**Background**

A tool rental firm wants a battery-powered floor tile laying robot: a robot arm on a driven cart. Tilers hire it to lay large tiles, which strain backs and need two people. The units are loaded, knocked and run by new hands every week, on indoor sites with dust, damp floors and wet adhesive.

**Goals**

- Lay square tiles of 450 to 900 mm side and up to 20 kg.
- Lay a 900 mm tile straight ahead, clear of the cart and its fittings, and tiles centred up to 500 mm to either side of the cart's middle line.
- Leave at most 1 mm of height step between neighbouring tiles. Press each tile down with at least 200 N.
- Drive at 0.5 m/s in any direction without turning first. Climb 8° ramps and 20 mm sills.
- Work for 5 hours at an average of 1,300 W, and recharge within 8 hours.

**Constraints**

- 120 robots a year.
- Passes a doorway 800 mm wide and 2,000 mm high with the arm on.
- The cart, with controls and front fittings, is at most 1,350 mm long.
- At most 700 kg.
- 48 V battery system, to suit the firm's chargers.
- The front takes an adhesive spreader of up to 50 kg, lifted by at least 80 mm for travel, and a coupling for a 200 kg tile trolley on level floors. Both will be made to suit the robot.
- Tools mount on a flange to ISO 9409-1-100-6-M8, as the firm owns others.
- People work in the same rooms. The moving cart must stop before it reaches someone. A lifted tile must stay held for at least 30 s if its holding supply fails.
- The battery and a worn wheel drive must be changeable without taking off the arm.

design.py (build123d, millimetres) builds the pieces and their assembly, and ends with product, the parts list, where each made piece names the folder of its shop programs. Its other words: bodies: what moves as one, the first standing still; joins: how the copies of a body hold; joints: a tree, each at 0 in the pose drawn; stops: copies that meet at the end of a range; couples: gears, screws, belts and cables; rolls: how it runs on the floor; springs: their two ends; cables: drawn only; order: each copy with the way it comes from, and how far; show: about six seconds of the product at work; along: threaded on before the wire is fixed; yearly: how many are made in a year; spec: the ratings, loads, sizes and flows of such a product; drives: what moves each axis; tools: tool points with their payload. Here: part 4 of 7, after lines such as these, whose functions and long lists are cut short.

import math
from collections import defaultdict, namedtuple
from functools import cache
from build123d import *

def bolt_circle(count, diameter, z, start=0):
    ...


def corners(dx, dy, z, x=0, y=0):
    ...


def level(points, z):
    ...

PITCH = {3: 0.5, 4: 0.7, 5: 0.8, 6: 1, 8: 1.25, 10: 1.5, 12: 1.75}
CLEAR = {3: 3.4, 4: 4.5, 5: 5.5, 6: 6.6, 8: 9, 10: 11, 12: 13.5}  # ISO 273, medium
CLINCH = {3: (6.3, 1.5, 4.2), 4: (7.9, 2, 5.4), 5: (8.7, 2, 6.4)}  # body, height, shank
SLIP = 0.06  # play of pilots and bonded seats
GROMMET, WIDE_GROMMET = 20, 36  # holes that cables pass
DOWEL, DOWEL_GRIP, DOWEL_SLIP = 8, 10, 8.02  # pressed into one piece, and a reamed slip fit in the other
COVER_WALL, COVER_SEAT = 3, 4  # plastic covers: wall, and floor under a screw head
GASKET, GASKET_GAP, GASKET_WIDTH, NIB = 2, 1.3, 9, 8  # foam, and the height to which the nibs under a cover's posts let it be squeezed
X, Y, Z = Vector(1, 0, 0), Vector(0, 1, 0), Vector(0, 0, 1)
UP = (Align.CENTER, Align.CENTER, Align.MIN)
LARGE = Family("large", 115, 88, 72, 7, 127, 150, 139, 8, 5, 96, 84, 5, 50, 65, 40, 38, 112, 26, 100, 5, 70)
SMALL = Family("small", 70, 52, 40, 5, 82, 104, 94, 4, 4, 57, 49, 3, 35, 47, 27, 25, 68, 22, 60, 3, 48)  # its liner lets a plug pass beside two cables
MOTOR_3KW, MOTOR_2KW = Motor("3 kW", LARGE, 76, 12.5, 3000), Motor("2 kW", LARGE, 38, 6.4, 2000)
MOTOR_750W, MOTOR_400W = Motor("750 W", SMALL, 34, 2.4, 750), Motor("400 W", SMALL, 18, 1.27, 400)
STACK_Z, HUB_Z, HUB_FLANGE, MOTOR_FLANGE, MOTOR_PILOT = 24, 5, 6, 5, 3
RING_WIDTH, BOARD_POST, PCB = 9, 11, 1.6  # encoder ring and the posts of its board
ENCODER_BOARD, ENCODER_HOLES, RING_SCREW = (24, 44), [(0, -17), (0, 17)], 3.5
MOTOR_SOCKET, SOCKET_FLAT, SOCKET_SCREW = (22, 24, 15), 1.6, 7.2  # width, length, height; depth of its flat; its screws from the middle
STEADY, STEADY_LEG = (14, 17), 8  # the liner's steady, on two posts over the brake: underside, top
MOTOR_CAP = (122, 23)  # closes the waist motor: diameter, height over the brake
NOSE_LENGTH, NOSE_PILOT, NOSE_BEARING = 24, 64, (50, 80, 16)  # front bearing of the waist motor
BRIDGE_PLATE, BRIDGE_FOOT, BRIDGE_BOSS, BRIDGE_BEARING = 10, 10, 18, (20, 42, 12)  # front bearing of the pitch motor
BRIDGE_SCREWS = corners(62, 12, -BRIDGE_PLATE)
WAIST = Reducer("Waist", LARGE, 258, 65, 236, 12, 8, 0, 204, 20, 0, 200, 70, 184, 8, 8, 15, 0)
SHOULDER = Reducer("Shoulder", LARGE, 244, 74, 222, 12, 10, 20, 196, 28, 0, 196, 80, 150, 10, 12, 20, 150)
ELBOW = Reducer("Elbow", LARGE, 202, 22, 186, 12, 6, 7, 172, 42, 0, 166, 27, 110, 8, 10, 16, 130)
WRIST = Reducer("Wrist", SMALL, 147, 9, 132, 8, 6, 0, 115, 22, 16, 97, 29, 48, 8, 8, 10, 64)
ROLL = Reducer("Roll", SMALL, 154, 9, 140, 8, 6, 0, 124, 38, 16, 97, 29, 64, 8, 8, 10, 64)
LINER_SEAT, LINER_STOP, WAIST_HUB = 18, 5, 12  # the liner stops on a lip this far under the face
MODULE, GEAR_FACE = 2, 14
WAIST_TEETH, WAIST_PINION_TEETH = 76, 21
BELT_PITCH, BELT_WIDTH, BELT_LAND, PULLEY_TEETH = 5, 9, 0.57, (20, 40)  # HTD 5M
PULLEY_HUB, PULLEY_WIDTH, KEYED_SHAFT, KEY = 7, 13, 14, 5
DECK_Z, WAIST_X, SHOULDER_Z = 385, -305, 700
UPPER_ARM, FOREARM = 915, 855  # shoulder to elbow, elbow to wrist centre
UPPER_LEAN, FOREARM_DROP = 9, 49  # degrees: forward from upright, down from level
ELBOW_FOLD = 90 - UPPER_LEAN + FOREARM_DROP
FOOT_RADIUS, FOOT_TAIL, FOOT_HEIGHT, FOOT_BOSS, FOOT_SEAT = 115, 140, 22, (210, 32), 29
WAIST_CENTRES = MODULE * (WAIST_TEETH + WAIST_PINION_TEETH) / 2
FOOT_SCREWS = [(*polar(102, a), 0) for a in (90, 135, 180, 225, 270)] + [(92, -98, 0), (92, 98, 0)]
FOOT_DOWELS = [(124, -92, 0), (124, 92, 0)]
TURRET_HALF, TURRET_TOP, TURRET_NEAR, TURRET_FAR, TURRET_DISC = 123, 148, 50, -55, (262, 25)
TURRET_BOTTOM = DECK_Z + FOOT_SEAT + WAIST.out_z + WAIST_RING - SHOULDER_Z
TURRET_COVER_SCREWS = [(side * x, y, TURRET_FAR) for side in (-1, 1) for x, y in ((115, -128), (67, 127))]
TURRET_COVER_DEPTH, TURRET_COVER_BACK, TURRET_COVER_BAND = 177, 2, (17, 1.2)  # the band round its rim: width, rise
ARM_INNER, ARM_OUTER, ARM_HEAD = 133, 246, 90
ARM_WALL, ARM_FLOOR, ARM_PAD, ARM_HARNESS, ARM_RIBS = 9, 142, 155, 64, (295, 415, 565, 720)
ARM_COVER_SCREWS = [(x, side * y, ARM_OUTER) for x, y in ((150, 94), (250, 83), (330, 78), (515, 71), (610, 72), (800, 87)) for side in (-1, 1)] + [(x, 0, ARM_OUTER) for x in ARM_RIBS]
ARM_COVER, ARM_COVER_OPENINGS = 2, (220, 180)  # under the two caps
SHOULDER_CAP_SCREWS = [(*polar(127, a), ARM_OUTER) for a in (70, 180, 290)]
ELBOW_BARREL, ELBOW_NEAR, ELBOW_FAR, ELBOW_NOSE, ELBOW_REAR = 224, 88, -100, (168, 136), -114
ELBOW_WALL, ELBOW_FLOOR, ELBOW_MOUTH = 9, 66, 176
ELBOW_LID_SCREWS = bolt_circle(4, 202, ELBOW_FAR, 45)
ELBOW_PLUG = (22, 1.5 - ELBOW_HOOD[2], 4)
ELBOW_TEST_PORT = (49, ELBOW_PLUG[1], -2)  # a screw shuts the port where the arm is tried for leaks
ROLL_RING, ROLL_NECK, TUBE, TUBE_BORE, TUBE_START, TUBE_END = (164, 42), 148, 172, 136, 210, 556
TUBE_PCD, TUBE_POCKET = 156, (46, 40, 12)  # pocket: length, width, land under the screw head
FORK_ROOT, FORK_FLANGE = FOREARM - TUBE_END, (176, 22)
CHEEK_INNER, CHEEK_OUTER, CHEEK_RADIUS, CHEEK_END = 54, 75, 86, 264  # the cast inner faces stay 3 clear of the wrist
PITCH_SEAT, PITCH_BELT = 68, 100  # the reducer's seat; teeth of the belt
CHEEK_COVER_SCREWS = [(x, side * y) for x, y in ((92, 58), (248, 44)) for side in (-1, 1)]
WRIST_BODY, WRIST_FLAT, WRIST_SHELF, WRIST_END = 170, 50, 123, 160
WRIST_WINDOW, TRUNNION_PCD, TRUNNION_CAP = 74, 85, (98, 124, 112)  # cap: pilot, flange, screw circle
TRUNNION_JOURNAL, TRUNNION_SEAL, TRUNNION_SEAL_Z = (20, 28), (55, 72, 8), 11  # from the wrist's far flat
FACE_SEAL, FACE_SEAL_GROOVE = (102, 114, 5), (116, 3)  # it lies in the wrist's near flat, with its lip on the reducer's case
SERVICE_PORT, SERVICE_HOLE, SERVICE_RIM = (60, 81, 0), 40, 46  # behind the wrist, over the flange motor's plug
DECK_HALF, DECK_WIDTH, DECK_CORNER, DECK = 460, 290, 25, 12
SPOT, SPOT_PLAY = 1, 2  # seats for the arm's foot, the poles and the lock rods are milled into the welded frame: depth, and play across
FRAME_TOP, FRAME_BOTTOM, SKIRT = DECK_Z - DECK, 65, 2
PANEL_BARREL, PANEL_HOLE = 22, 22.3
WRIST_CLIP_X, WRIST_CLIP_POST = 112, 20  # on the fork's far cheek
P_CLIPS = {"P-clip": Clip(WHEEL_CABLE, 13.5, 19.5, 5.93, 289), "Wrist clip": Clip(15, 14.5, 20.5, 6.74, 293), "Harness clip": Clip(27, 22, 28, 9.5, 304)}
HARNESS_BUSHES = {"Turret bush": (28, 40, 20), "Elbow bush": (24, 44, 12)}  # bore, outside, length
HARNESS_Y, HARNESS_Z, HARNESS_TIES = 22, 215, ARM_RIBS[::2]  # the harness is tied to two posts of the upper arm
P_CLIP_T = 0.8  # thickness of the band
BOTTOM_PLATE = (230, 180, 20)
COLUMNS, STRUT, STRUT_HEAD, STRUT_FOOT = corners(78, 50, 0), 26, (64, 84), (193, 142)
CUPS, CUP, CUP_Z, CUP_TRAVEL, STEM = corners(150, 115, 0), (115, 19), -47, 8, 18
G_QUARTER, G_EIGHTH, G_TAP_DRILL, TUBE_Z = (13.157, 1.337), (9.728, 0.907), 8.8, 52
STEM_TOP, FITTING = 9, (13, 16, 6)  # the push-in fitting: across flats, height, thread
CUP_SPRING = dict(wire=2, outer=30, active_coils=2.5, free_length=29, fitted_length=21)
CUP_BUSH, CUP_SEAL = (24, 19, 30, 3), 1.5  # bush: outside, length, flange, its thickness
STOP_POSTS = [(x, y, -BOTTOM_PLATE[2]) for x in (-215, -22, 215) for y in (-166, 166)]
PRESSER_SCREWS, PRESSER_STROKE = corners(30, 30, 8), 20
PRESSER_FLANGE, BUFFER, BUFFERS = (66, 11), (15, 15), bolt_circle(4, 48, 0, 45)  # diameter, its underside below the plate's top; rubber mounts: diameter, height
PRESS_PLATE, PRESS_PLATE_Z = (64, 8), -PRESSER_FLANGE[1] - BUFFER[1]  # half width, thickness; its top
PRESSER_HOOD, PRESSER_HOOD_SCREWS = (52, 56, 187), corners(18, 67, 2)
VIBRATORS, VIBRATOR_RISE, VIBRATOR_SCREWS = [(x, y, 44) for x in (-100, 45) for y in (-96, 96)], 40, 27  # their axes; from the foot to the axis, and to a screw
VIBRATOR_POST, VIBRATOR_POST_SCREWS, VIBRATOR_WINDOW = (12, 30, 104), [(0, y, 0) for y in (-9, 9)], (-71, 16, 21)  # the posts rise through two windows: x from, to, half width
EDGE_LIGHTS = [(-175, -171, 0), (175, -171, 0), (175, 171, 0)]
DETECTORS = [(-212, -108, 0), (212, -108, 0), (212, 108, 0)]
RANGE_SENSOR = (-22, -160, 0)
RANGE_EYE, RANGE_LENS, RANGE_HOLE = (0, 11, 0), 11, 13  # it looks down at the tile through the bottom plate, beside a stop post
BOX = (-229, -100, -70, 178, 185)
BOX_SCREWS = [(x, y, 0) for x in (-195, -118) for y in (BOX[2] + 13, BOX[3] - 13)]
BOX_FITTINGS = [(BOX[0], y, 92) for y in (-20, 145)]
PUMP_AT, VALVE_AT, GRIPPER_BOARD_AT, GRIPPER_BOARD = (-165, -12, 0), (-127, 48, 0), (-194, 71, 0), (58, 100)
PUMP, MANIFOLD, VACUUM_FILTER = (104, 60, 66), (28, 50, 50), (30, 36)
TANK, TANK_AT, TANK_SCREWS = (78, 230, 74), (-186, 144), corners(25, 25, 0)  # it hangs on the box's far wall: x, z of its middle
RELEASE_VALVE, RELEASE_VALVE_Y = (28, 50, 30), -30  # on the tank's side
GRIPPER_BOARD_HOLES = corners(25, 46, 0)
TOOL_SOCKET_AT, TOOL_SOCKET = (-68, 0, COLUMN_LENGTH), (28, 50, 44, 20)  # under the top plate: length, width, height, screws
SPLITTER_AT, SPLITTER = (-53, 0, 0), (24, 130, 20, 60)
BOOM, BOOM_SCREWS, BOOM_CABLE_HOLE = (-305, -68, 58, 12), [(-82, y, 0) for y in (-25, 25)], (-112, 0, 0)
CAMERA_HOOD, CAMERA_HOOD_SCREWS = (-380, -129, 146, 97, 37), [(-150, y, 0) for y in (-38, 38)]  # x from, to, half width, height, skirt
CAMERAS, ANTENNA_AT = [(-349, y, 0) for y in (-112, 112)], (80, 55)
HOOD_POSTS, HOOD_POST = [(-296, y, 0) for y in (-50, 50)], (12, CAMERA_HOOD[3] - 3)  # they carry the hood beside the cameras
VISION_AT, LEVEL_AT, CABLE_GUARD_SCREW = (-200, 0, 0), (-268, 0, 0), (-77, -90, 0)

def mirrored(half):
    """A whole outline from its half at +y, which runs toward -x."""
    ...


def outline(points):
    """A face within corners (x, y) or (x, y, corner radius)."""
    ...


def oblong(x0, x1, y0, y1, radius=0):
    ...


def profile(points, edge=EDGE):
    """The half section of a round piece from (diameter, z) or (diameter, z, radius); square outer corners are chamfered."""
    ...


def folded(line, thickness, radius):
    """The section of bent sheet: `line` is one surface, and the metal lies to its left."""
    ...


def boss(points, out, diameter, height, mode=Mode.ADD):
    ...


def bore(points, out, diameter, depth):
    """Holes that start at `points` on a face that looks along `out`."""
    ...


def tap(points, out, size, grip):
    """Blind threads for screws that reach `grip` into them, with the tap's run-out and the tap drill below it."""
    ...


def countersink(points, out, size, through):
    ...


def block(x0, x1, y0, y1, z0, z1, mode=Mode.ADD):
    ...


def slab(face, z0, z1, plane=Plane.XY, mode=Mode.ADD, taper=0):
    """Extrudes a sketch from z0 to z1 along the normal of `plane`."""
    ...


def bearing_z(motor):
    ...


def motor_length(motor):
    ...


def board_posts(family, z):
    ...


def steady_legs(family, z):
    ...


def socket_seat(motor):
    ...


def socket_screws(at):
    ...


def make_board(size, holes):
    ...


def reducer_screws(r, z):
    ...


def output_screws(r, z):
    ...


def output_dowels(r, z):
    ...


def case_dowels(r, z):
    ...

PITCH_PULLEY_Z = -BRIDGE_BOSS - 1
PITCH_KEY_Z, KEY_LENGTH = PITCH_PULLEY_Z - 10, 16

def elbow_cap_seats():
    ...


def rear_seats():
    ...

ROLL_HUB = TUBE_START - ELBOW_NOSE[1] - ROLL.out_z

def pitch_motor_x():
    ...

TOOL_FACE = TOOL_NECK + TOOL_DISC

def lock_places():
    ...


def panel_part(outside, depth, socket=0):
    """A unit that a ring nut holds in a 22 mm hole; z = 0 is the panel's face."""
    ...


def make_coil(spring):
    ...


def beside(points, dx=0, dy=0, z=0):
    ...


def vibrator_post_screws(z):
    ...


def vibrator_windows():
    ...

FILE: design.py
def gripper_board_screws(z):
    return [(GRIPPER_BOARD_AT[0] + x, GRIPPER_BOARD_AT[1] + y, z) for x, y, _ in GRIPPER_BOARD_HOLES]


def screws_from_below(z):
    return beside(EDGE_LIGHTS, 18, z=z) + [(RANGE_SENSOR[0] + x, RANGE_SENSOR[1] + 12, z) for x in (-12, 12)]


def make_bottom_plate():
    x, y, thick = BOTTOM_PLATE
    with BuildPart() as plate:
        slab(oblong(-x, x, -y, y, 6), -thick, 0)
        slab(oblong(105, 200, -70, 70, 15), -thick, 0, mode=Mode.SUBTRACT)  # saves weight
        for window in vibrator_windows():
            slab(window, -thick, 0, mode=Mode.SUBTRACT)
        bore([(0, 0, 0)], Z, PRESSER_FLANGE[0] + 4, thick)
        bore(CUPS, Z, CUP_BUSH[0], thick)
        bore(level(CUPS, -thick), -Z, CUP_SPRING["outer"] + 2, CUP_Z + CUP[1] + CUP_SPRING["fitted_length"] + thick)
        bore([Vector(RANGE_SENSOR) + RANGE_EYE], Z, RANGE_HOLE, thick)
        bore(COLUMNS + corners(*STRUT_FOOT, 0), Z, CLEAR[6], thick)
        bore(screws_from_below(0) + BOX_SCREWS, Z, CLEAR[4], thick)
        tap(STOP_POSTS, -Z, 8, 11)
        tap(DETECTORS + level(PRESSER_SCREWS, 0), Z, 6, 12)
        tap(level(PRESSER_HOOD_SCREWS, 0) + beside([PUMP_AT], 46) + beside([VALVE_AT], 0, 20) + beside([SPLITTER_AT], 0, SPLITTER[3]), Z, 4, 10)
        tap(gripper_board_screws(0), Z, 3, 7.5)
    return plate.part


def make_stop_post():
    with BuildPart() as post:
        revolve(profile([(0, -11), (8, -11), (8, -2.5), (6.2, -2.5), (6.2, 0), (20, 0), (20, 20), (0, 20)], 0.7), Axis.Z)
    return post.part


def make_cup_stem(port=True):
    """z = 0 is the top of the bottom plate; the cup's thread is G1/4 and the fitting's G1/8, each with the sealing face of ISO 1179."""
    cup, thread, head = CUP_Z + CUP[1] + CUP_SEAL, G_QUARTER[0], CUP_BUSH[3]
    with BuildPart() as stem:
        revolve(profile([(4, cup - 11), (thread, cup - 11), (thread, cup - 2.5), (11, cup - 2.5), (11, cup), (STEM - 0.06, cup), (STEM - 0.06, head), (24, head), (24, STEM_TOP), (4, STEM_TOP)]), Axis.Z)
        if port:
            bore([(0, 0, STEM_TOP)], Z, G_EIGHTH[0], FITTING[2] + 2)
            bore([(0, 0, STEM_TOP)], Z, G_TAP_DRILL, FITTING[2] + 4)
        for side in (-1, 1):  # spanner flats
            block(side * 10.5, side * 13, -12, 12, head + 1.5, STEM_TOP, Mode.SUBTRACT)
    return stem.part


def make_tube_fitting():
    across, height, thread = FITTING
    with BuildPart() as fitting:
        revolve(profile([(0, -thread), (G_EIGHTH[0], -thread), (G_EIGHTH[0], 0), (across, 0), (across, height - 3), (11, height - 3), (11, height - 1.5), (across, height - 1.5), (across, height), (0, height)], 0), Axis.Z)
        with BuildSketch():
            RegularPolygon(across / 2 + 0.5, 6, major_radius=False)
        extrude(amount=7)
        bore([(0, 0, height)], Z, 8, height - 2)
        bore([(0, 0, height)], Z, 6, height + thread)
    return fitting.part


def make_suction_cup():
    diameter, high = CUP
    with BuildPart() as cup:
        revolve(profile([(4, 5), (diameter - 30, 4), (diameter - 3, 0), (diameter, 0), (diameter, 2), (diameter - 14, 12, 4), (diameter - 16, high - 3), (40, high - 3), (40, high), (G_QUARTER[0], high), (G_QUARTER[0], 7), (4, 7)], 0), Axis.Z)
    return cup.part


def make_cup_spring():
    return make_coil(CUP_SPRING)


def make_presser_case():
    with BuildPart() as case:
        slab(oblong(-37, 37, -37, 37, 6), 0, 8)
        revolve(profile([(0, 8), (56, 8), (56, 95), (50, 95), (50, 150), (0, 150)]), Axis.Z)
        bore(PRESSER_SCREWS, Z, CLEAR[6], 8)
        boss([(0, 0, 0)], Z, 20.1, 30, Mode.SUBTRACT)
        boss([(0, 0, 30)], Z, 26.2, PRESSER_STROKE + 10, Mode.SUBTRACT)
    return case.part


def make_presser_rod():
    top, (flange, under) = 40 + PRESSER_STROKE, PRESSER_FLANGE
    with BuildPart() as rod:
        revolve(profile([(0, -under), (flange, -under), (flange, -0.5), (20, -0.5), (20, top - 10), (26, top - 10), (26, top), (0, top)], 0), Axis.Z)
        bore(level(BUFFERS, -under), -Z, 4, under - 0.5)
    return rod.part


def make_buffer():
    """z = 0 is the face with the stud."""
    diameter, height = BUFFER
    with BuildPart() as buffer:
        revolve(profile([(0, -10), (3.2, -10), (4, -9.5), (4, 0), (diameter, 0), (diameter, height), (0, height)], 0), Axis.Z)
        bore([(0, 0, height)], Z, 4, 4.5)
    return buffer.part


def make_press_plate():
    """It carries the vibrators and hangs on four rubber mounts; its pads bring their force and the presser's into the tile."""
    (half, thick), (x0, x1, _), wing = PRESS_PLATE, VIBRATOR_WINDOW, VIBRATORS[-1][1] + VIBRATOR_POST[1] / 2 + 3
    with BuildPart() as plate:
        slab(outline(mirrored([(half, half, 12), (x1 - 6, half, 8), (x1 - 6, wing, 6), (-half, wing, 6)])), -thick, 0)
        countersink(level(BUFFERS, -thick), -Z, 4, thick)
        countersink(vibrator_post_screws(-thick), -Z, 5, thick)
    return plate.part


def make_vibrator_post():
    thick, wide, high = VIBRATOR_POST
    with BuildPart() as post:
        block(-thick / 2, thick / 2, -wide / 2, wide / 2, 0, high)
        tap(VIBRATOR_POST_SCREWS, -Z, 5, 12)
        bore([(thick / 2, 0, VIBRATORS[0][2] - PRESS_PLATE_Z + side * VIBRATOR_SCREWS) for side in (-1, 1)], X, 4, thick)
    return post.part


def make_presser_hood():
    """One of two halves."""
    x, y, top = PRESSER_HOOD
    with BuildPart() as hood:
        slab(folded([(16, top - 2), (y - 2, top - 2), (y - 2, 0), (y + 18, 0)], 2, 2), -x, x, Plane.YZ)
        for side in (-1, 1):  # cut away beside the feet
            block(side * 26, side * (x + 1), -100, 100, -1, 90, Mode.SUBTRACT)
        bore(PRESSER_HOOD_SCREWS[1::2], Z, CLEAR[4], 2)
    return hood.part


def make_vibrator():
    with BuildPart() as vibrator:
        slab(oblong(-32, 32, -17, 17, 3), 0, 6)
        block(-12, 12, -15, 15, 6, 25)
        slab(oblong(-22, 22, VIBRATOR_RISE - 22, VIBRATOR_RISE + 22, 22), -17, 17, Plane.XZ)
        for side in (-1, 1):
            boss([(0, side * 17, VIBRATOR_RISE)], Y * side, 26, 2)
        bore(beside([(0, 0, 0)], VIBRATOR_SCREWS, z=6), Z, CLEAR[4], 6)
    return vibrator.part


def make_footed_unit(length, width, height, dx, dy, port):
    with BuildPart() as unit:
        slab(oblong(-length / 2, length / 2, -width / 2, width / 2, 3), 0, 6)
        slab(oblong(*[s * (size / 2 - 10 * bool(d)) for size, d in ((length, dx), (width, dy)) for s in (-1, 1)], 8), 6, height)
        bore(beside([(0, 0, 0)], dx, dy, 6), Z, CLEAR[4], 6)
        boss([(0, 0, height)], Z, port, 10)
    return unit.part


def make_junction(size, sockets):
    """A moulded block on a foot, with a round keyed socket at each (point, way)."""
    length, width, height, screws = size
    with BuildPart() as junction:
        slab(oblong(-length / 2, length / 2, -width / 2, width / 2, 3), 0, 6)
        block(-length / 2, length / 2, 5 - screws, screws - 5, 6, height)
        bore(beside([(0, 0, 0)], 0, screws, 6), Z, CLEAR[4], 6)
        for point, out in sockets:
            bore([point], out, 8, 4)
    return junction.part


def tool_socket_ports():
    """Tool cable, board and Ethernet; z runs down from the top plate."""
    half = TOOL_SOCKET[0] / 2
    return [((half, 0, 32), X), ((-half, 0, 32), -X), ((-half, 0, 7), -X)]


def splitter_ports():
    """Three trunk leads on the side, then twelve branches on top."""
    return [((-SPLITTER[0] / 2, y, 12), -X) for y in (-12, 0, 12)] + [((x, y, SPLITTER[2]), Z) for y in range(-45, 46, 18) for x in (-6, 6)]


def make_vacuum_filter():
    diameter, height = VACUUM_FILTER
    with BuildPart() as trap:
        revolve(profile([(0, 11), (10, 11), (10, 0), (diameter, 0), (diameter, height, 4), (7, height), (7, height + 10), (0, height + 10)], 0), Axis.Z)
    return trap.part


def make_vacuum_tank():
    """y = 0 is the box's far wall; drawn solid."""
    wide, long, high = TANK
    with BuildPart() as tank:
        slab(oblong(-wide / 2, wide / 2, -high / 2, high / 2, 8), 0, long, Plane.XZ)
        bore([(x, 0, z) for x, z, _ in TANK_SCREWS], Y, 4, 10)
        bore(tank_valve_screws(), X, 4, 10)
        boss([(PUMP_AT[0] - TANK_AT[0], PUMP_AT[1] - BOX[3] + 2, -high / 2)], -Z, 14, 4)  # check valve
    return tank.part


def tank_valve_screws():
    return [(TANK[0] / 2, RELEASE_VALVE_Y - BOX[3] + 2, z) for z in (-20, 20)]


def make_gripper_board():
    return make_board(GRIPPER_BOARD, GRIPPER_BOARD_HOLES)


def make_edge_light():
    with BuildPart() as light:
        slab(outline([(-54, 0), (54, 0), (54, 38, 7), (-54, 38, 7)]), -9, 9, Plane.XZ)
        slab(oblong(-44, 50, 5, 12, 2), 7.5, 9, Plane.XZ, Mode.SUBTRACT)  # the light's slit
        bore(beside([(0, 0, 0)], 18), -Z, 4, 8)
    return light.part


def make_range_sensor():
    with BuildPart() as sensor:
        slab(oblong(-19, 19, -18, 18, 2), 0, 132)
        block(-10, 10, -18, -15, 16, 38, Mode.SUBTRACT)
        bore([(0, -18, z) for z in (65, 93)], -Y, 4.5, 3)
        bore([(x, 12, 0) for x in (-12, 12)], -Z, 4, 8)
        bore([RANGE_EYE], -Z, RANGE_LENS, 2)
    return sensor.part


def make_height_detector():
    with BuildPart() as detector:
        revolve(profile([(0, -10), (6, -10), (6, 0), (13, 0), (13, 6), (7, 6), (7, 138), (0, 138)], 0.4), Axis.Z)
        boss([(0, -5, 150)], Y, 33, 10)
        for side in (-1, 1):
            bore([(0, side * 5, 150)], Y * side, 13, 2)
    return detector.part


def make_equipment_box():
    """Open toward the presser, where the far strut and the cables come in."""
    x0, x1, y0, y1, top = BOX
    with BuildPart() as box:
        slab(folded([(x1, y1), (x0, y1), (x0, y0), (x1, y0)], 2, 2), 6, top - 4.5)
        slab(folded([(x1, top), (x0, top), (x0, 1)], 2, 2), -y1 + 4.5, -y0 - 4.5, Plane.XZ)
        for feet in ([(y1 - 22, 0), (y1, 0), (y1, 10)], [(y0, 10), (y0, 0), (y0 + 22, 0)]):
            slab(folded(feet, 2, 2), x0 + 12, x1, Plane.YZ)
        bore(BOX_SCREWS, -Z, CLINCH[4][2], 2)
        bore(BOX_FITTINGS, -X, PANEL_HOLE, 2)
        bore([(CUPS[0][0], y0, TUBE_Z)], -Y, GROMMET, 2)  # vacuum tube
        bore([(TANK_AT[0] + x, y1, TANK_AT[1] + z) for x, z, _ in TANK_SCREWS], Y, CLEAR[4], 2)
    return box.part


def make_boom():
    x0, x1, half, thick = BOOM
    with BuildPart() as boom:
        slab(oblong(x0, x1, -half, half, 6), 0, thick)
        bore(level(BOOM_SCREWS, thick), Z, CLEAR[8], thick)
        bore(level(CAMERA_HOOD_SCREWS, thick), Z, CLEAR[5], thick)
        bore(beside([VISION_AT, LEVEL_AT], 0, 30, thick) + level(HOOD_POSTS, thick), Z, CLEAR[4], thick)
        bore(level([BOOM_CABLE_HOLE], thick), Z, GROMMET, thick)
    return boom.part


def camera_screws(z):
    return beside(CAMERAS, 0, 12, z)


def side_camera_places():
    x0, _, half, top, skirt = CAMERA_HOOD
    return [(x0 + 24, side * half, top - skirt / 2 - 2) for side in (-1, 1)]


def make_camera_hood():
    x0, x1, half, top, skirt = CAMERA_HOOD
    t, relief = 3, 8
    with BuildPart() as hood:
        slab(folded([(half, 20), (half, top), (-half, top), (-half, 20)], t, t), x0 + relief, x1 - relief, Plane.YZ)
        slab(oblong(x0 - 10, x1 - 44, 0, top - skirt, 5), -half - 1, half + 1, Plane.XZ, Mode.SUBTRACT)
        slab(folded([(x1 - 34, 0), (x1, 0), (x1, top), (x0, top), (x0, top - skirt)], t, t), relief - half, half - relief, Plane.XZ)
        bore(level(CAMERA_HOOD_SCREWS, 0), -Z, CLINCH[5][2], t)
        bore(camera_screws(top) + level(HOOD_POSTS, top), Z, CLEAR[4], t)
        bore([(x1, *ANTENNA_AT)], X, PANEL_HOLE, t)
        bore([(x1, 0, 35)], X, GROMMET, t)  # cables
        for x, y, z in side_camera_places():
            bore([(x, y, z)], Y * math.copysign(1, y), 10, t)
    return hood.part


def make_hood_post():
    diameter, length = HOOD_POST
    with BuildPart() as post:
        Cylinder(diameter / 2, length, align=UP)
        for z, out in ((0, -Z), (length, Z)):
            tap([(0, 0, z)], out, 4, 9)
    return post.part


def make_camera():
    """z = 0 is the hood's underside."""
    with BuildPart() as camera:
        revolve(profile([(0, 0), (54, 0), (54, -72), (76, -78), (76, -84), (40, -84), (40, -94), (30, -94), (28, -90), (0, -90)]), Axis.Z)
        bore(beside([(0, 0, 0)], 0, 12), Z, 4, 8)
    return camera.part


def make_ring_light():
    with BuildPart() as light:
        revolve(profile([(40, -84), (80, -84), (80, -109, 3), (56, -109), (40, -96)], 0), Axis.Z)
    return light.part


def make_side_camera():
    with BuildPart() as camera:
        slab(oblong(-15, 15, -15, 15, 6), 0, 7)
        boss([(0, 0, 0)], -Z, 9.8, 3)
        bore([(0, 0, 7)], Z, 14, 2)
    return camera.part


def make_boom_unit(length, width, height):
    with BuildPart() as unit:
        slab(oblong(-length / 2, length / 2, -width / 2, width / 2, 4), 0, height)
        bore(beside([(0, 0, 0)], 0, 30), -Z, 4, 10)
    return unit.part


def make_antenna():
    return panel_part([(26, 0), (26, 8), (21, 10), (19, 235), (15, 270), (6, 298)], 14)


def make_cable_guard():
    with BuildPart() as guard:
        slab(folded([(-98, 0), (-64, 0), (-64, 96)], 3, 3), -13, 13, Plane.YZ)
        bore([(CABLE_GUARD_SCREW[0] + 71, CABLE_GUARD_SCREW[1], 3)], Z, CLEAR[5], 3)
    return guard.part


# ======== Where each copy stands, what it moves with, and when it goes in
PIECES, PLACES, BODIES = {}, defaultdict(list), defaultdict(list, frame=[])
JOINS, JOINTS, COUPLES, DRIVES, STOPS, SPRINGS, CABLES = [], [], [], [], [], [], []
SCREW_NAMES = {"ISO4762": "Cap screw", "ISO7380": "Button screw", "ISO10642": "Countersunk screw"}
STEEL, SHEET, ALLOY, CAST_ALLOY, BENT_ALLOY, NYLON = "mild steel S235", "steel DC01", "aluminium 6061-T6", "aluminium A356", "aluminium 5052-H32", "PA12"
FOAM = "foam"  # closed-cell EPDM, self-adhesive
WHITE, GREY, LIGHT, BLACK, BRIGHT = "#f1f2f4 paint", "#84908f paint", "#b4bbbf paint", "#232323 paint", "aluminium"


def made(material, finish, *names, **more):
    for name in names:
        PIECES[name] = {"folder": name.lower().replace(" ", "_"), "material": material, "finish": finish, **more}


def bought(name, sold_as, material=None, finish=None, grams=None, **more):
    PIECES[name] = {"bought": sold_as, **{k: v for k, v in dict(material=material, finish=finish, grams=grams, **more).items() if v}}


def threads(points, out, size, depth, male=False, pitch=None):
    return [{"male": male, "d": size, "pitch": pitch or PITCH[size], "from": list(p), "to": list(Vector(p) - out * depth)} for p in points]


def frame(origin, z=Z, x=None):
    return Location(Plane(origin, x_dir=x, z_dir=z))


def spot(place, point=(0, 0, 0)):
    return [round(v, 3) for v in (place * Pos(*point)).position]


def way(place, direction=Z):
    return [round(v, 6) for v in (place * Pos(*direction)).position - place.position]


def copy_of(piece, place, body):
    PLACES[piece].append(place)
    BODIES[body].append(name := f"{piece}-{len(PLACES[piece])}")
    return name


def hinge(name, on, moves, place, direction=Z, **more):
    JOINTS.append({"name": name, "type": "hinge", "on": on, "moves": moves, "at": spot(place), "axis": way(place, direction), **more})


def slide(name, on, moves, place, direction, travel, **more):
    JOINTS.append({"name": name, "type": "slide", "on": on, "moves": moves, "at": spot(place), "axis": way(place, direction), "range": travel, **more})


def join(kind, first, *others):
    JOINS.extend([first, other, kind] for other in others)


class Bench:
    """The steps that build one group, or the whole robot. A piece comes from `side`, in its own coordinates."""

    def __init__(self, name=None):
        self.name, self.steps = name, []

    def step(self, names, place, side, travel):
        self.steps.append({"put": names, "from": way(place, side), "travel": travel} if self.steps else {"put": names})
        return names

    def put(self, piece, place, body, side=Z, travel=150):
        return self.step([copy_of(piece, place, body)], place, side, travel)[0]

    def several(self, piece, place, points, out, body, travel=60):
        return self.step([copy_of(piece, place * frame(p, out), body) for p in points], place, out, travel)

    def unit(self, parts, place, side=Z, travel=150):
        """The parts (piece, body) of one bought unit."""
        return self.step([copy_of(piece, place, body) for piece, body in parts], place, side, travel)

    def sideways(self, piece, place, points, out, body, travel, aside):
        """Copies that come in from the side; aside(point) gives their further moves."""
        for p in points:
            self.steps.append({"put": [copy_of(piece, place * frame(p, out), body)], "path": [way(place, move) for move in (out * travel, *aside(p))]})
        return [step["put"][0] for step in self.steps[-len(points):]]

    def screws(self, size, length, place, points, out, body, standard="ISO4762", travel=0, aside=None):
        bought(piece := f"{SCREW_NAMES[standard]} M{size}x{length}", f"{standard} M{size}x{length}")
        return self.sideways(piece, place, points, out, body, length + 2, aside) if aside else self.several(piece, place, points, out, body, travel or length + 3)

    def clinch(self, size, place, points, out, sheet, body):
        bought(piece := f"Clinch nut M{size}", f"CLINCH M{size}")
        join("press", sheet, *self.several(piece, place, points, out, body, 8))

    def grommets(self, hole, grip, place, points, out, body):
        bought(piece := f"Grommet {hole}x{grip}", f"cable grommet for a {hole} hole in {grip} thick, bore {hole - 6}, epdm", "rubber", "black rubber", hole * grip / 50 + 1)
        self.several(piece, place, points, out, body, grip + 6)

    def take(self, group, place, side=Z, travel=300):
        self.bring(group, **{"from": way(place, side), "travel": travel})

    def bring(self, group, **way_in):
        self.steps += [{"group": group.name, "steps": group.steps}, {"put": ["@" + group.name], **way_in}]


WORLD = Location()
robot = Bench()


# ---- Drives of the arm
for f, holding, grams in ((LARGE, 16, 1500), (SMALL, 3.2, 380)):
    brake = f"spring-applied brake {holding} N m, 24 V {20 if f is LARGE else 8} W, hollow, {f.brake} x {f.brake_length}"
    bought(f"Brake magnet {f.name}", brake, "steel", "zinc steel", grams * 0.85, threads=threads(board_posts(f, f.brake_length) + steady_legs(f, f.brake_length), Z, 3, 9))
    bought(f"Brake disc {f.name}", brake, "steel", "blackened steel", grams * 0.15)
    bought(f"Encoder ring {f.name}", f"magnetic encoder ring {f.ring}, one pole pair, on a steel hub with a two-flat bore", "steel", "blackened steel", f.ring * 1.2,
           threads=threads([(0, -f.ring / 2, RING_SCREW)], -Y, 4, (f.ring - f.stub + 3) / 2))
    made("acetal (POM)", "black plastic", f"Liner steady {f.name}")

for motor in (MOTOR_3KW, MOTOR_2KW, MOTOR_750W, MOTOR_400W):
    f = motor.family
    sold_as = f"frameless servo motor {f.stator} x {motor.stack}, bore {f.rotor}, {motor.torque} N m, {motor.watts} W, 310 V, with thermistor"
    bought(f"Stator {motor.name}", sold_as, "laminated steel and copper", "copper", round(f.stator ** 2 * (motor.stack + f.ends) * 0.0025))
    bought(f"Rotor {motor.name}", sold_as, "steel and NdFeB", "nickel", round(f.stator ** 2 * (motor.stack + 4) * 0.0011))
    made(ALLOY, "black anodised aluminium", f"Motor housing {motor.name}")
    made("steel C45", "blackened steel", f"Rotor shaft {motor.name}")
for name, sold_as, grams in (("Bearing 50x65", "thin section bearing 50 x 65 x 7, radial, 6.1 kN, sealed 2RS, clearance C3", 51), ("Bearing 35x47", "thin section bearing 35 x 47 x 7, radial, 3.3 kN, sealed 2RS, clearance C3", 29),
                             ("Bearing 50x80", "ball bearing 6010-2RS, 50 x 80 x 16, clearance C3", 260), ("Bearing 20x42", "ball bearing 6004-2RS, 20 x 42 x 12, clearance C3", 69)):
    for ring in ("inner", "outer"):
        bought(f"{name} {ring}", sold_as, "bearing steel", "ground steel", grams / 2)
for name, r, sold_as, kilos in (("Waist", WAIST, "hollow cycloidal reducer 100 with a centre gear input, 258 x 90, 40 to 1, 980 N m, 2,450 N m peak, with main bearings and seals", (10.5, 8, 1.2)),
                                ("Shoulder", SHOULDER, "hollow cycloidal reducer 160, 244 x 108, 185 to 1, 1,600 N m, 4,000 N m peak, with main bearings and seals", (13, 10, 1.2)),
                                ("Elbow", ELBOW, "hollow cycloidal reducer 80, 202 x 69, 160 to 1, 780 N m, 1,950 N m peak, with main bearings and seals", (7, 3.1, 0.7)),
                                ("Roll", ROLL, "hollow cycloidal reducer 25, 154 x 67, 115 to 1, 245 N m, 610 N m peak, with seals and main bearings for 900 N m of tilting", (4, 1.1, 0.3)),
                                ("Wrist", WRIST, "strain wave reducer, hollow high-torque unit 32, 120 to 1, 281 N m mean, 459 N m peak, with crossed roller bearing and lip seals", (2.5, 1.2, 0.26)),
                                ("Flange", WRIST, "strain wave reducer, hollow high-torque unit 32, 80 to 1, 217 N m mean, 395 N m peak, with crossed roller bearing and lip seals", (2.5, 1.2, 0.26))):
    f, fed = r.family, (r.out_z + WAIST_HUB, Z) if r is WAIST else (-r.rear - HUB_Z, -Z)
    bought(f"{name} reducer case", sold_as, "alloy steel", "#8e9bb0 paint" if r is SHOULDER else "bright steel", 1000 * kilos[0],
           threads=r is not WAIST and threads(bolt_circle(f.screws, f.pcd, -r.rear, 180 / f.screws), -Z, f.screw, 10))
    bought(f"{name} reducer output", sold_as, "bearing steel", "bright steel", 1000 * kilos[1], threads=threads(output_screws(r, r.out_z), Z, r.out_screw, r.out_grip + 3))
    bought(f"{name} reducer input", sold_as, "alloy steel", "bright steel", 1000 * kilos[2], threads=threads(bolt_circle(4, f.hub_pcd, fed[0], 45), fed[1], f.hub_screw, 9))
made("FR4", "green", "Encoder board")
made(NYLON, BLACK, "Motor cap")
bought("Motor socket", "angled motor socket, keyed and latching, 4 power contacts 15 A 400 V and 14 signal contacts", "PBT", "black plastic", 14)
bought("Motor plug", "round push-pull plug 14.5 across, keyed, 4 power contacts 15 A 400 V and 14 signal contacts", "brass", "nickel", 16)
bought("Liner bush", "plain bush 38 x 42 x 12, polyamide", "nylon PA6", "#d8c890 plastic", 4)
made(ALLOY, BRIGHT, "Waist liner", "Shoulder liner", "Elbow liner", "Roll liner", "Flange liner", "Waist motor nose", "Pitch motor bridge")
made("steel C45", "blackened steel", "Waist pinion", "Waist gear", "Pitch stub")
bought("Board post", "aluminium spacer 3.2 x 5 x 11", "aluminium", BRIGHT, 0.4)
bought("Steady post", "aluminium spacer 3.2 x 6 x 14", "aluminium", BRIGHT, 0.8)
bought("Key", "parallel key DIN6885 A 5 x 5 x 16, steel C45", "steel", "bright steel", 3)
bought("Set screw", "ISO4026 M4x6")
for teeth in PULLEY_TEETH:
    bought(f"Pulley {teeth}T", f"timing pulley HTD 5M, {teeth} teeth, 9 mm belt, bore 14, keyway", "aluminium", BRIGHT, teeth * teeth * 0.08, threads=threads([(15, 0, PULLEY_HUB / 2)], X, 4, 5.7))
bought("Pitch pulley", "timing pulley HTD 5M, 40 teeth, 9 mm belt, for flange mounting", "aluminium", BRIGHT, 120)
MOTOR_PLACES = {}


def bearing(bench, name, place, inner, outer, side=Z, travel=150):
    return bench.unit([(f"{name} inner", inner), (f"{name} outer", outer)], place, side, travel)


def seated(shaft, housing, rings):
    join("press", shaft, rings[0])
    join("glue", housing, rings[1])


def reducer(bench, name, place, fixed, turned, rotor, turn=0):
    parts = [("case", place, fixed), ("output", place * Rot(0, 0, turn), turned), ("input", place, rotor)]
    return bench.step([copy_of(f"{name} reducer {part}", *where) for part, *where in parts], place, Z, 150)


def build_motor(bench, axis, motor, place, fixed, rotor_body, mounting=slice(None)):
    """Builds a motor on the hub and pilot that are there, with its brake and two encoder channels; gives stator and rotor."""
    f, brake = motor.family, place * Pos(0, 0, motor_length(motor))
    shaft = bench.put(f"Rotor shaft {motor.name}", place, rotor_body)
    bench.screws(f.hub_screw, 12, place, bolt_circle(4, f.hub_pcd, HUB_Z + HUB_FLANGE, 45), Z, rotor_body)
    rotor = bench.put(f"Rotor {motor.name}", place, rotor_body)
    rings = bearing(bench, f"Bearing {f.stub}x{f.bearing}", place * Pos(0, 0, bearing_z(motor)), rotor_body, fixed)
    wound = Bench(f"{axis} stator")
    housing = wound.put(f"Motor housing {motor.name}", place, fixed)
    stator = wound.put(f"Stator {motor.name}", place, fixed, -Z)
    wound.put("Motor socket", place * Pos(socket_seat(motor)), fixed, X, 20)
    wound.screws(3, 12, place, socket_screws(socket_seat(motor) + X * 6), X, fixed)
    bench.take(wound, place, Z, 160)  # two guide studs in the flange's holes keep the stator off the magnets
    bench.screws(f.screw, 12, place, bolt_circle(f.screws, f.pcd, MOTOR_FLANGE, 180 / f.screws)[mounting], Z, fixed)
    bench.unit([(f"Brake magnet {f.name}", fixed), (f"Brake disc {f.name}", rotor_body)], brake, Z, 60)
    bench.screws(f.brake_screw, 35 if f is LARGE else 30, brake, bolt_circle(3, f.brake_pcd, f.brake_length, 60), Z, fixed)
    bench.put(f"Encoder ring {f.name}", ring := brake * Pos(0, 0, f.brake_length + 1), rotor_body, Z, 30)
    bench.several("Set screw", ring, [(0, -(f.stub - 3 - SLIP) / 2 - 6, RING_SCREW)], -Y, rotor_body, 14)
    bench.several("Board post", brake, board_posts(f, f.brake_length), Z, fixed)
    board_top = f.brake_length + BOARD_POST + PCB
    bench.step([copy_of("Encoder board", brake * frame((side * (f.ring / 2 + 2), 0, board_top), -Z, X * side), fixed) for side in (-1, 1)], brake, Z, 30)
    bench.screws(3, 20, brake, board_posts(f, board_top), Z, fixed)
    join("glue", shaft, rotor)
    join("glue", housing, stator)
    seated(shaft, housing, rings)
    hinge(f"{axis} rotor", fixed, rotor_body, place)
    MOTOR_PLACES[axis] = (motor, place, fixed)
    return [stator, rotor]


def plug_in(axis, *onward):
    """The cable is drawn through its ways with this plug on it; `onward` is the plug's way in through a cover's opening."""
    motor, place, body = MOTOR_PLACES[axis]
    mouth = socket_seat(motor) + Vector(MOTOR_SOCKET[2] / 2, 0, MOTOR_SOCKET[1] / 2)
    join("snap", f"Motor socket-{list(MOTOR_PLACES).index(axis) + 1}", plug := robot.put("Motor plug", place * Pos(mouth), body, Z, 12))
    if onward:
        robot.steps[-1] = {"put": [plug], "path": [way(place, move) for move in onward]}


def dowels(bench, holder, place, points, out, body):
    join("press", holder, *bench.several("Dowel 8x20", place, [Vector(p) - out * DOWEL_GRIP for p in points], out, body, 20))


def geared_motor(axis, name, liner, r, motor, ratio, place, fixed, turned, turn=0):
    """A reducer with its motor on the same axis and the cable liner through both, tested and exchanged as one group; the output stands at `turn`."""
    bench, rotor_body = Bench(f"{axis} drive"), f"{axis} rotor"
    case, output, shaft = reducer(bench, name, place, fixed, turned, rotor_body, turn)
    dowels(bench, output, place * Rot(0, 0, turn), output_dowels(r, r.out_z), Z, turned)
    if r is ELBOW:
        dowels(bench, case, place, case_dowels(r, 0), -Z, fixed)
    by = build_motor(bench, axis, motor, place * frame((0, 0, -r.rear), -Z, X), fixed, rotor_body)
    join("glue", output, bench.put(liner, place * frame((0, 0, r.out_z - LINER_STOP), -Z, X), turned, Z, 280))
    brake = place * frame((0, 0, -r.rear - motor_length(motor) - r.family.brake_length), -Z, X)
    bench.several("Steady post", brake, steady_legs(r.family, 0), Z, fixed)
    bench.put(f"Liner steady {r.family.name}", brake, fixed, Z, 30)
    bench.screws(3, 25, brake, steady_legs(r.family, STEADY[1]), Z, fixed)
    COUPLES.append({"follows": rotor_body, "drive": axis, "ratio": ratio, "between": [shaft, output], "unit": True})
    return bench, by


def keyed_pulley(bench, teeth, place, body):
    pulley = bench.put(f"Pulley {teeth}T", place, body, Z, 40)
    bench.several("Set screw", place, [(KEYED_SHAFT / 2 + 8, 0, PULLEY_HUB / 2)], X, body, 80)
    return pulley


def meshed(turn, teeth, other_teeth, direction):
    """How far a gear is turned that meshes, in `direction`, with one turned by `turn`."""
    return direction + 180 + 180 / other_teeth - (turn - direction) * teeth / other_teeth


# ---- The arm
made(ALLOY, BRIGHT, "Foot", "Waist ring", "Roll seal ring", "Flange seal ring", "Roll hub", "Fork spigot", "Trunnion cap", "Tool flange")
made("steel C45", "blackened steel", "Trunnion")
made(ALLOY, WHITE, "Forearm tube")
made("cast iron", WHITE, "Turret")
made(CAST_ALLOY, WHITE, "Upper arm", "Elbow housing", "Fork", "Wrist body")  # solution treated and aged to T6 before they are milled
made(BENT_ALLOY, WHITE, "Arm cover")
made("ABS", WHITE, "Shoulder cap")
made("ABS", BLACK, "Turret cover", "Elbow cap", "Elbow lid", "Belt cover", "Cable cover")
made(NYLON, BLACK, "Roll motor cover")
made(BENT_ALLOY, BLACK, "Turret cover back")
made(FOAM, "black rubber", "Turret gasket", "Shoulder gasket", "Elbow cap gasket", "Elbow lid gasket", "Roll cover gasket", "Cheek gasket")
bought("Shaft seal", "rotary shaft seal 80 x 100 x 10, type A, nbr", "rubber", "black rubber", 62)
bought("Trunnion seal", "rotary shaft seal 55 x 72 x 8, type A, nbr", "rubber", "black rubber", 28)
bought("Face seal", "axial lip seal, low V-ring 102 x 114 x 6.5, nbr", "rubber", "black rubber", 9)
bought("Service plug", "blanking plug for a 40 hole, ribbed, epdm", "rubber", "#d8d8d8 rubber", 8)
bought("Elbow plug", "breather plug M12 with collar 40", "stainless steel", "chrome", 45, threads=threads([(0, 0, 0)], Z, 12, 10, True))
bought("Dowel 8x20", "ISO2338 8x20")
bought("Washer 12x24", "ISO7089 M12")
bought("Washer 10x20", "ISO7089 M10")
bought("Washer 8x16", "ISO7089 M8")
bought("Washer 5x15", "thick washer DIN 7349 M5, 5.3 x 15 x 2", "steel", "zinc steel", 2.4)
bought("Pitch belt", f"timing belt round-tooth 5 mm, 9 wide, endless, {PITCH_BELT * BELT_PITCH} long, {PITCH_BELT} teeth", "rubber", "black rubber", 16)

FOOT_PLACE = Pos(WAIST_X, 0, DECK_Z)
TURRET_PLACE = frame((WAIST_X, 0, SHOULDER_Z), -Y, X)
ARM_PLACE = TURRET_PLACE * Rot(0, 0, 90 + UPPER_LEAN)
ELBOW_PLACE = ARM_PLACE * Pos(UPPER_ARM, 0, 0) * Rot(0, 0, ELBOW_FOLD)
FORK_PLACE = ELBOW_PLACE * Pos(FOREARM, 0, 0) * Rot(0, 0, 180)
WRIST_PLACE = FORK_PLACE * Rot(0, 0, 270 - FOREARM_DROP)
WAIST_PLACE = FOOT_PLACE * frame((0, 0, FOOT_SEAT + WAIST.out_z), -Z, X)
WAIST_MOTOR_PLACE = FOOT_PLACE * frame((WAIST_CENTRES, 0, -12 - NOSE_LENGTH), -Z, X)
SHOULDER_PLACE = TURRET_PLACE * Pos(0, 0, TURRET_NEAR)
ELBOW_DRIVE_PLACE = ARM_PLACE * frame((UPPER_ARM, 0, ARM_HEAD + ELBOW.flange), -Z, -X)
ROLL_PLACE = ELBOW_PLACE * frame((ELBOW_NOSE[1], 0, 0), X, Y)
PITCH_PLACE = FORK_PLACE * frame((0, 0, PITCH_SEAT + WRIST.flange), -Z, X)
PITCH_MOTOR_PLACE = FORK_PLACE * frame((pitch_motor_x(), 0, CHEEK_OUTER + BRIDGE_FOOT), -Z, X)
FLANGE_PLACE = WRIST_PLACE * frame((WRIST_END, 0, 0), X, Y)
TOOL_PLACE = FLANGE_PLACE * Pos(0, 0, WRIST.out_z + TOOL_FACE)


def axis(name, on, moves, place, direction, travel, by, rated, peak, speed):
    hinge(name, on, moves, place, direction, range=travel)
    DRIVES.append({"joint": name, "by": by, "rated": rated, "peak": peak, "speed": speed, "brake": True})


def belt_drive(bench, belt, place, body, follows, drive, between):
    name = copy_of(belt, place, body)
    bench.steps.append({"put": [name], "in_place": "wound"})  # slipped over the pulleys before the motor is drawn tight
    COUPLES.append({"follows": follows, "drive": drive, "between": between, "belt": name})


def clip(name, place, body, screw=8, aside=None):
    """A P-clip whose bundle runs along y; z = 0 is the face that it is screwed to."""
    parts = robot.unit([(f"{name} band", body), (f"{name} liner", body)], place, Z, 20)
    if aside:
        robot.steps[-1] = {"put": parts, "path": [way(place, move) for move in aside(None)]}
    robot.screws(5, screw, place, [(P_CLIPS[name].screw, 0, 2 * P_CLIP_T + 0.2)], Z, body, "ISO7380", aside=aside)


def fit_waist(deck):
    """The reducer's carrier stands on the foot, and its case turns with the turret."""
    base = Bench("arm base")
    turret = base.put("Turret", TURRET_PLACE, "turret")
    join("press", turret, base.put("Turret bush", TURRET_PLACE * frame((0, TURRET_BOTTOM + 8, 0), Y), "turret", -Z, 40))
    base.put("Waist ring", FOOT_PLACE * Pos(0, 0, FOOT_SEAT + WAIST.out_z), "turret", -Z)
    unit = Bench("waist reducer")
    case, _, shaft = reducer(unit, "Waist", WAIST_PLACE, "turret", "frame", "waist gear")
    join("glue", case, unit.put("Waist liner", WAIST_PLACE * Pos(0, 0, LINER_STOP - WAIST.rear), "turret", Z, 160))
    base.take(unit, WAIST_PLACE, Z, 150)
    base.screws(WAIST.screw, 120, WAIST_PLACE, reducer_screws(WAIST, WAIST.flange), Z, "turret")
    foot = base.put("Foot", FOOT_PLACE, "frame", -Z)
    base.screws(WAIST.out_screw, 35, FOOT_PLACE, output_screws(WAIST, 9), -Z, "frame")
    gear_place = WAIST_PLACE * Pos(0, 0, WAIST.out_z + WAIST_HUB)
    gear = base.put("Waist gear", gear_place, "waist gear")
    base.screws(LARGE.hub_screw, 20, gear_place, bolt_circle(4, LARGE.hub_pcd, GEAR_FACE, 45), Z, "waist gear", "ISO10642")
    join("press", foot, *base.several("Dowel 8x20", FOOT_PLACE, level(FOOT_DOWELS, 12), -Z, "frame"))
    join("glue", deck, robot.put("Liner bush", Pos(WAIST_X, 0, FRAME_TOP), "frame", Z, 30))
    robot.take(base, FOOT_PLACE, Z, 300)
    robot.screws(8, 25, FOOT_PLACE, level(FOOT_SCREWS, -12), -Z, "frame")

    motor, place = Bench("waist motor"), WAIST_MOTOR_PLACE
    nose = motor.put("Waist motor nose", place, "frame")
    stub = Bench("waist pinion")
    pinion = stub.put("Waist pinion", place, "waist rotor")
    seated(pinion, nose, bearing(stub, "Bearing 50x80", place * Pos(0, 0, -4 - NOSE_BEARING[2]), "waist rotor", "frame", -Z, 60))
    motor.take(stub, place, Z, 80)
    by = build_motor(motor, "waist", MOTOR_2KW, place, "frame", "waist rotor", slice(0, None, 2))
    cap = place * Pos(0, 0, motor_length(MOTOR_2KW) + LARGE.brake_length)
    motor.put("Motor cap", cap, "frame", Z, 60)
    motor.screws(3, 30, cap, steady_legs(LARGE, MOTOR_CAP[1]), Z, "frame")
    robot.bring(motor, path=[[0, 0, -40], [-110, 0, 0], [0, 0, -250]])
    robot.screws(LARGE.screw, 35, place, bolt_circle(LARGE.screws, LARGE.pcd, MOTOR_FLANGE, 22.5)[1::2], Z, "frame", aside=lambda p: [(0, math.copysign(72, p[1]) - p[1], 0), (-40 - p[0], 0, 0), (0, 0, 320)])
    plug_in("waist")
    axis("waist", "frame", "turret", WAIST_PLACE, -Z, [-180, 180], by, 790, 2300, 122)  # 6.4 N m x 145 x 0.85
    hinge("waist gear", "frame", "waist gear", WAIST_PLACE)
    COUPLES.append({"follows": "waist gear", "drive": "waist", "ratio": 40, "between": [shaft, case], "unit": True})
    COUPLES.append({"follows": "waist rotor", "drive": "waist gear", "ratio": -WAIST_TEETH / WAIST_PINION_TEETH, "between": [pinion, gear]})


def fit_upper_arm():
    drive, by = geared_motor("shoulder", "Shoulder", "Shoulder liner", SHOULDER, MOTOR_3KW, 185, SHOULDER_PLACE, "turret", "upper arm", 90 + UPPER_LEAN)
    robot.take(drive, SHOULDER_PLACE, Z, 250)
    robot.screws(SHOULDER.screw, 70, SHOULDER_PLACE, reducer_screws(SHOULDER, SHOULDER.flange - SHOULDER.sunk), Z, "turret")
    robot.put("Upper arm", ARM_PLACE, "upper arm")
    robot.several("Washer 12x24", ARM_PLACE, output_screws(SHOULDER, ARM_PAD), Z, "upper arm", 20)
    robot.screws(SHOULDER.out_screw, 45, ARM_PLACE, output_screws(SHOULDER, ARM_PAD + 2.5), Z, "upper arm")
    # The reducer sets the rating; the motor would give 12.5 N m x 185 x 0.85. Where the arm lays a tile it asks about 1,000 N m;
    # stretched out level it would ask 2,000, but the controller keeps it from there, since the cart would tip
    axis("shoulder", "turret", "upper arm", SHOULDER_PLACE, Z, [-90 - UPPER_LEAN, 170 - UPPER_LEAN], by, 1600, 4000, 70)

    drive, by = geared_motor("elbow", "Elbow", "Elbow liner", ELBOW, MOTOR_2KW, 160, ELBOW_DRIVE_PLACE, "upper arm", "elbow", -ELBOW_FOLD)
    robot.take(drive, ELBOW_DRIVE_PLACE, Z, 250)
    robot.screws(ELBOW.screw, 30, ELBOW_DRIVE_PLACE, reducer_screws(ELBOW, ELBOW.flange - ELBOW.sunk), Z, "upper arm")
    housing = robot.put("Elbow housing", ELBOW_PLACE, "elbow", -Z)
    join("press", housing, robot.put("Elbow bush", ELBOW_PLACE * frame((0, 0, ELBOW_NEAR - 4), -Z), "elbow", Z, 200))
    robot.several("Washer 10x20", ELBOW_PLACE, output_screws(ELBOW, ELBOW_FLOOR), -Z, "elbow", 20)
    robot.screws(ELBOW.out_screw, 35, ELBOW_PLACE, output_screws(ELBOW, ELBOW_FLOOR - 2), -Z, "elbow")
    axis("elbow", "upper arm", "elbow", ELBOW_PLACE * Pos(0, 0, ELBOW_NEAR), Z, [-5 - ELBOW_FOLD, 175 - ELBOW_FOLD], by, 780, 1950, 138)  # the reducer's rating; with the gripper hanging, a tile asks 620 N m at most


def sealed(ring, r, place, body):
    seat = robot.put(ring, place, body)
    robot.screws(r.screw, 35, place, reducer_screws(r, 23), Z, body)
    join("press", seat, robot.put("Shaft seal", place * Pos(0, 0, r.out_z + 1), body, Z, 40))


def fit_forearm():
    drive, by = geared_motor("twist", "Roll", "Roll liner", ROLL, MOTOR_750W, 115, ROLL_PLACE, "elbow", "forearm")
    robot.take(drive, ROLL_PLACE, Z, 220)
    sealed("Roll seal ring", ROLL, ROLL_PLACE, "elbow")
    hub_place = ROLL_PLACE * Pos(0, 0, ROLL.out_z)
    tube_place = hub_place * Pos(0, 0, ROLL_HUB)
    tube = Bench("forearm tube")
    tube.put("Forearm tube", tube_place, "forearm")
    tube.put("Roll hub", hub_place, "forearm", -Z)
    tube.screws(5, 16, hub_place, bolt_circle(8, TUBE_PCD + 3, ROLL_HUB - 6), -Z, "forearm")
    robot.take(tube, hub_place, Z, 100)
    robot.screws(ROLL.out_screw, 35, hub_place, output_screws(ROLL, 25), Z, "forearm")
    fork = Bench("fork")
    join("glue", fork.put("Fork", FORK_PLACE, "forearm"), fork.put("Fork spigot", FORK_PLACE * frame((FORK_ROOT - 5, 0, 0), X), "forearm", Z, 40))
    robot.take(fork, hub_place, Z, 100)
    robot.screws(8, 25, tube_place, bolt_circle(6, TUBE_PCD, TUBE_END - TUBE_START - TUBE_POCKET[2], 30), -Z, "forearm", aside=lambda p: [(p[0] / 2, p[1] / 2, 0)])
    axis("twist", "elbow", "forearm", ROLL_PLACE, Z, [-360, 360], by, 230, 459, 168)  # 2.4 N m x 115 x 0.85; stretched out level with a tile, the forearm tilts its bearing with 700 N m


def fit_wrist():
    wrist = robot.put("Wrist body", WRIST_PLACE, "wrist", X, 220)
    join("press", wrist, robot.put("Face seal", WRIST_PLACE * Pos(0, 0, WRIST_FLAT - FACE_SEAL_GROOVE[1]), "wrist", Z, 40))
    case = copy_of("Wrist reducer case", PITCH_PLACE, "forearm")
    output = copy_of("Wrist reducer output", WRIST_PLACE * frame((0, 0, PITCH_SEAT + WRIST.flange), -Z, X), "wrist")
    shaft = copy_of("Wrist reducer input", PITCH_PLACE, "pitch pulley")
    unit = Bench("pitch reducer")
    unit.step([case, output, shaft], FORK_PLACE, Z, 80)
    dowels(unit, output, WRIST_PLACE, output_dowels(WRIST, WRIST_FLAT - 2), -Z, "wrist")
    robot.take(unit, FORK_PLACE, Z, 80)
    robot.screws(WRIST.screw, 22, PITCH_PLACE, reducer_screws(WRIST, 0), -Z, "forearm")
    robot.several("Washer 8x16", WRIST_PLACE, output_screws(WRIST, 37), -Z, "wrist", 20)
    robot.screws(WRIST.out_screw, 22, WRIST_PLACE, output_screws(WRIST, 37 - 1.6), -Z, "wrist")
    far, far_cheek = (place * frame((0, 0, -WRIST_FLAT), -Z, X) for place in (WRIST_PLACE, FORK_PLACE))
    trunnion = robot.put("Trunnion", far, "wrist")
    robot.screws(4, 16, far, bolt_circle(4, TRUNNION_PCD, 6, 45), Z, "wrist")
    capped = Bench("trunnion cap")
    cap = capped.put("Trunnion cap", far_cheek, "forearm")
    seated(trunnion, cap, bearing(capped, "Bearing 50x65", far * Pos(0, 0, TRUNNION_JOURNAL[0]), "wrist", "forearm", -Z, 40))
    join("press", cap, capped.put("Trunnion seal", far_cheek * frame((0, 0, TRUNNION_SEAL_Z + TRUNNION_SEAL[2]), -Z, X), "forearm", Z, 20))
    robot.take(capped, far_cheek, Z, 40)
    robot.screws(4, 16, far_cheek, bolt_circle(4, TRUNNION_CAP[2], CHEEK_OUTER - WRIST_FLAT + 6, 45), Z, "forearm")

    motor, place, stub = Bench("pitch motor"), PITCH_MOTOR_PLACE, Bench("pitch stub")
    bridge = motor.put("Pitch motor bridge", place, "forearm")
    spindle = stub.put("Pitch stub", place, "pitch rotor")
    seated(spindle, bridge, bearing(stub, "Bearing 20x42", place * Pos(0, 0, -4 - BRIDGE_BEARING[2]), "pitch rotor", "forearm", -Z, 60))
    motor.take(stub, place, Z, 80)
    by = build_motor(motor, "pitch", MOTOR_400W, place, "forearm", "pitch rotor")
    motor.put("Key", place * frame((KEYED_SHAFT / 2 - 3, 0, PITCH_KEY_Z), X, Z), "pitch rotor", Z, 10)
    small = keyed_pulley(motor, PULLEY_TEETH[0], place * frame((0, 0, PITCH_PULLEY_Z), -Z, X), "pitch rotor")
    robot.take(motor, place, -Z, 140)
    robot.several("Washer 5x15", place, BRIDGE_SCREWS, -Z, "forearm", 20)
    robot.screws(5, 30, place, level(BRIDGE_SCREWS, -BRIDGE_PLATE - 2), -Z, "forearm")
    hub = PITCH_PLACE * frame((0, 0, -WRIST.rear - HUB_Z), -Z, X)
    large = robot.put("Pitch pulley", hub, "pitch pulley", Z, 40)
    robot.screws(SMALL.hub_screw, 25, hub, bolt_circle(4, SMALL.hub_pcd, PULLEY_HUB + PULLEY_WIDTH, 45), Z, "pitch pulley")
    belt_drive(robot, "Pitch belt", hub * Pos(0, 0, PULLEY_HUB + PULLEY_WIDTH / 2), "forearm", "pitch rotor", "pitch pulley", [small, large])
    bend = 90 - FOREARM_DROP
    axis("pitch", "forearm", "wrist", FORK_PLACE, Z, [-120 - bend, 120 - bend], by, 230, 459, 150)  # 1.27 N m x 240 x 0.76; at 123 degrees the wrist would meet the cheeks
    hinge("pitch pulley", "forearm", "pitch pulley", PITCH_PLACE)
    COUPLES.append({"follows": "pitch pulley", "drive": "pitch", "ratio": 120, "between": [shaft, output], "unit": True})

    drive, by = geared_motor("flange", "Flange", "Flange liner", WRIST, MOTOR_400W, 80, FLANGE_PLACE, "wrist", "gripper")
    robot.take(drive, FLANGE_PLACE, Z, 200)
    sealed("Flange seal ring", WRIST, FLANGE_PLACE, "wrist")
    robot.put("Tool flange", FLANGE_PLACE * Pos(0, 0, WRIST.out_z), "gripper")
    robot.screws(WRIST.out_screw, 30, TOOL_PLACE, output_screws(WRIST, -18), Z, "gripper")
    axis("flange", "wrist", "gripper", FLANGE_PLACE, Z, [-360, 360], by, 72, 215, 337)  # 1.27 N m x 80 x 0.7


def cover(piece, seal, seat, place, seats, body, screw=14):
    """The gasket is stuck to the piece `seat`."""
    join("glue", f"{seat}-1", robot.put(seal, place, body, Z, 200))
    robot.put(piece, place * Pos(0, 0, GASKET_GAP), body, Z, 200)
    robot.screws(4, screw, place, level(seats, GASKET_GAP + COVER_SEAT), Z, body)


def fit_arm_covers():
    outside = ARM_PLACE * Pos(0, 0, ARM_OUTER + ARM_COVER)
    for name in ("shoulder", "elbow", "twist"):
        plug_in(name)
    plug_in("pitch", Z * 60, X * -25, Z * 100)
    plug_in("flange", Z * 12, X * 80)
    join("press", "Wrist body-1", *robot.several("Service plug", WRIST_PLACE, [SERVICE_PORT], Y, "wrist", 15))
    far = TURRET_PLACE * frame((0, 0, TURRET_FAR), -Z, -X)
    join("glue", "Turret-1", robot.put("Turret cover back", far, "turret", Z, 200))  # set in sealant
    cover("Turret cover", "Turret gasket", "Turret cover back", far * Pos(0, 0, TURRET_COVER_BACK), TURRET_COVER_SCREWS, "turret", 16)
    ties = [copy_of("Cable tie", ARM_PLACE * Pos(x, 0, HARNESS_Z), "upper arm") for x in HARNESS_TIES]
    robot.steps.append({"put": ties, "in_place": "tied"})
    join("tie", "Upper arm-1", *ties)
    robot.put("Arm cover", ARM_PLACE * Pos(0, 0, ARM_OUTER), "upper arm")
    robot.screws(4, 10, outside, level(ARM_COVER_SCREWS, 0), Z, "upper arm", "ISO7380")
    cover("Shoulder cap", "Shoulder gasket", "Arm cover", outside, SHOULDER_CAP_SCREWS, "upper arm")
    cover("Elbow cap", "Elbow cap gasket", "Arm cover", outside * Pos(UPPER_ARM, 0, 0), elbow_cap_seats(), "upper arm")
    cover("Elbow lid", "Elbow lid gasket", "Elbow housing", ELBOW_PLACE * frame((0, 0, ELBOW_FAR), -Z, X), ELBOW_LID_SCREWS, "elbow")
    cover("Roll motor cover", "Roll cover gasket", "Elbow housing", ELBOW_PLACE * frame((ELBOW_REAR, 0, 0), -X, Y), rear_seats(), "elbow")
    robot.several("Elbow plug", ELBOW_PLACE, [ELBOW_PLUG], -Y, "elbow", 20)
    robot.screws(4, 6, ELBOW_PLACE, [ELBOW_TEST_PORT], -Y, "elbow", "ISO7380")
    cover("Belt cover", "Cheek gasket", "Fork", FORK_PLACE * Pos(0, 0, CHEEK_OUTER), CHEEK_COVER_SCREWS, "forearm")
    robot.several("Clip spacer", FORK_PLACE, [(WRIST_CLIP_X, P_CLIPS["Wrist clip"].screw, -CHEEK_OUTER)], -Z, "forearm", 10)
    clip("Wrist clip", FORK_PLACE * frame((WRIST_CLIP_X, 0, -CHEEK_OUTER - WRIST_CLIP_POST), -Z, Y), "forearm", 30)
    cover("Cable cover", "Cheek gasket", "Fork", FORK_PLACE * frame((0, 0, -CHEEK_OUTER), -Z, X), CHEEK_COVER_SCREWS, "forearm")


# ---- The cart
made(STEEL, "#d9dbe0 paint", "Deck")
made(STEEL, GREY, "Front bulkhead", "Rear bulkhead", "Battery floor", "Side rail", "Front plate", "Rear plate", "Rear web", "Skirt tab", "Wheel guard", "Turntable")
made(STEEL, "#e6e6e4 paint", "Wheel leg")
made(SHEET, GREY, "Near skirt", "Far skirt", "Door", "Hatch")
made(STEEL, "zinc steel", "Module plate", "Guide sleeve", "Battery catch")
made(ALLOY, BRIGHT, "Wheel rim", "Slewing spacer")
made("steel C45", "blackened steel", "Steering gear", "Idler gear", "Steering pinion", "Idler pin", "Guide pole")
made("stainless steel 303", "stainless steel", "Lock rod", threads=threads([(0, 0, SPOT + 2.5)], -Z, 8, DECK - SPOT - 2.5, True))
PIECES["Deck"]["threads"] = threads(level(lock_places(), DECK), Z, 8, DECK - SPOT)
made("spring steel", "blackened steel", "Wheel spring")
made("ABS", "#dcd8cc paint", "Wheel cover")
made("ABS", BLACK, "Gear guard")
made(STEEL, LIGHT, "Near post", "Far post", "Carrier", "Near cheek", "Crossbeam", "Beam end", "Carriage plate", "Mast", "Mast head", "Actuator lug")
made(STEEL, GREY, "Far cheek", "Coupling block", "Latch lug")
made("aluminium 6063-T6", LIGHT, "Shoe")
made("stainless steel 304", "stainless steel", "Coupling pin", "Mast rod", "Wear strip")
for name in ("Hinge fixed leaf", "Hinge door leaf"):
    bought(name, "surface hinge 46 x 40, zinc alloy", "zinc", WHITE, 20)
PANEL_THREAD = threads([(0, 0, 0)], Z, PANEL_BARREL, 13, True, 1.5)
bought("Panel nut", "panel nut M22x1.5", "brass", "nickel", 6, threads=threads([(0, 0, 4)], Z, PANEL_BARREL, 4, pitch=1.5))
LOCK = "cam lock 22 x 14, quarter turn with detents, cranked cam 80"
bought("Lock body", LOCK, "zinc", "#555c5e paint", 35, threads=PANEL_THREAD)
bought("Lock plug", LOCK, "zinc", "#555c5e paint", 20, threads=threads([(0, 0, -17.2)], -Z, 4, 10))
bought("Lock cam", "cranked cam 80 for a quarter-turn lock, square hole 8", "steel", "zinc steel", 40)
bought("Washer 4x12", "large washer ISO 7093 M4, 4.3 x 12 x 1", "steel", "zinc steel", 1)
bought("Door plug", "snap-in hole plug 12.5, head 17", "PA6", "black plastic", 1)
for name, (d, *_) in P_CLIPS.items():
    bought(f"{name} band", f"P-clip {d} mm, band 12 wide, rubber-lined steel, M5", "zinc steel", "zinc steel", 3 + d / 4)
    bought(f"{name} liner", f"P-clip {d} mm, band 12 wide, rubber-lined steel, M5", "rubber", "black rubber", d / 10, flexible=True)
for name, size in HARNESS_BUSHES.items():
    bought(name, "split cable grip bush {} x {} x {}, epdm".format(*size), "rubber", "black rubber", 15)
bought("Clip spacer", f"aluminium spacer 5.3 x 12 x {WRIST_CLIP_POST}", "aluminium", BRIGHT, 5)
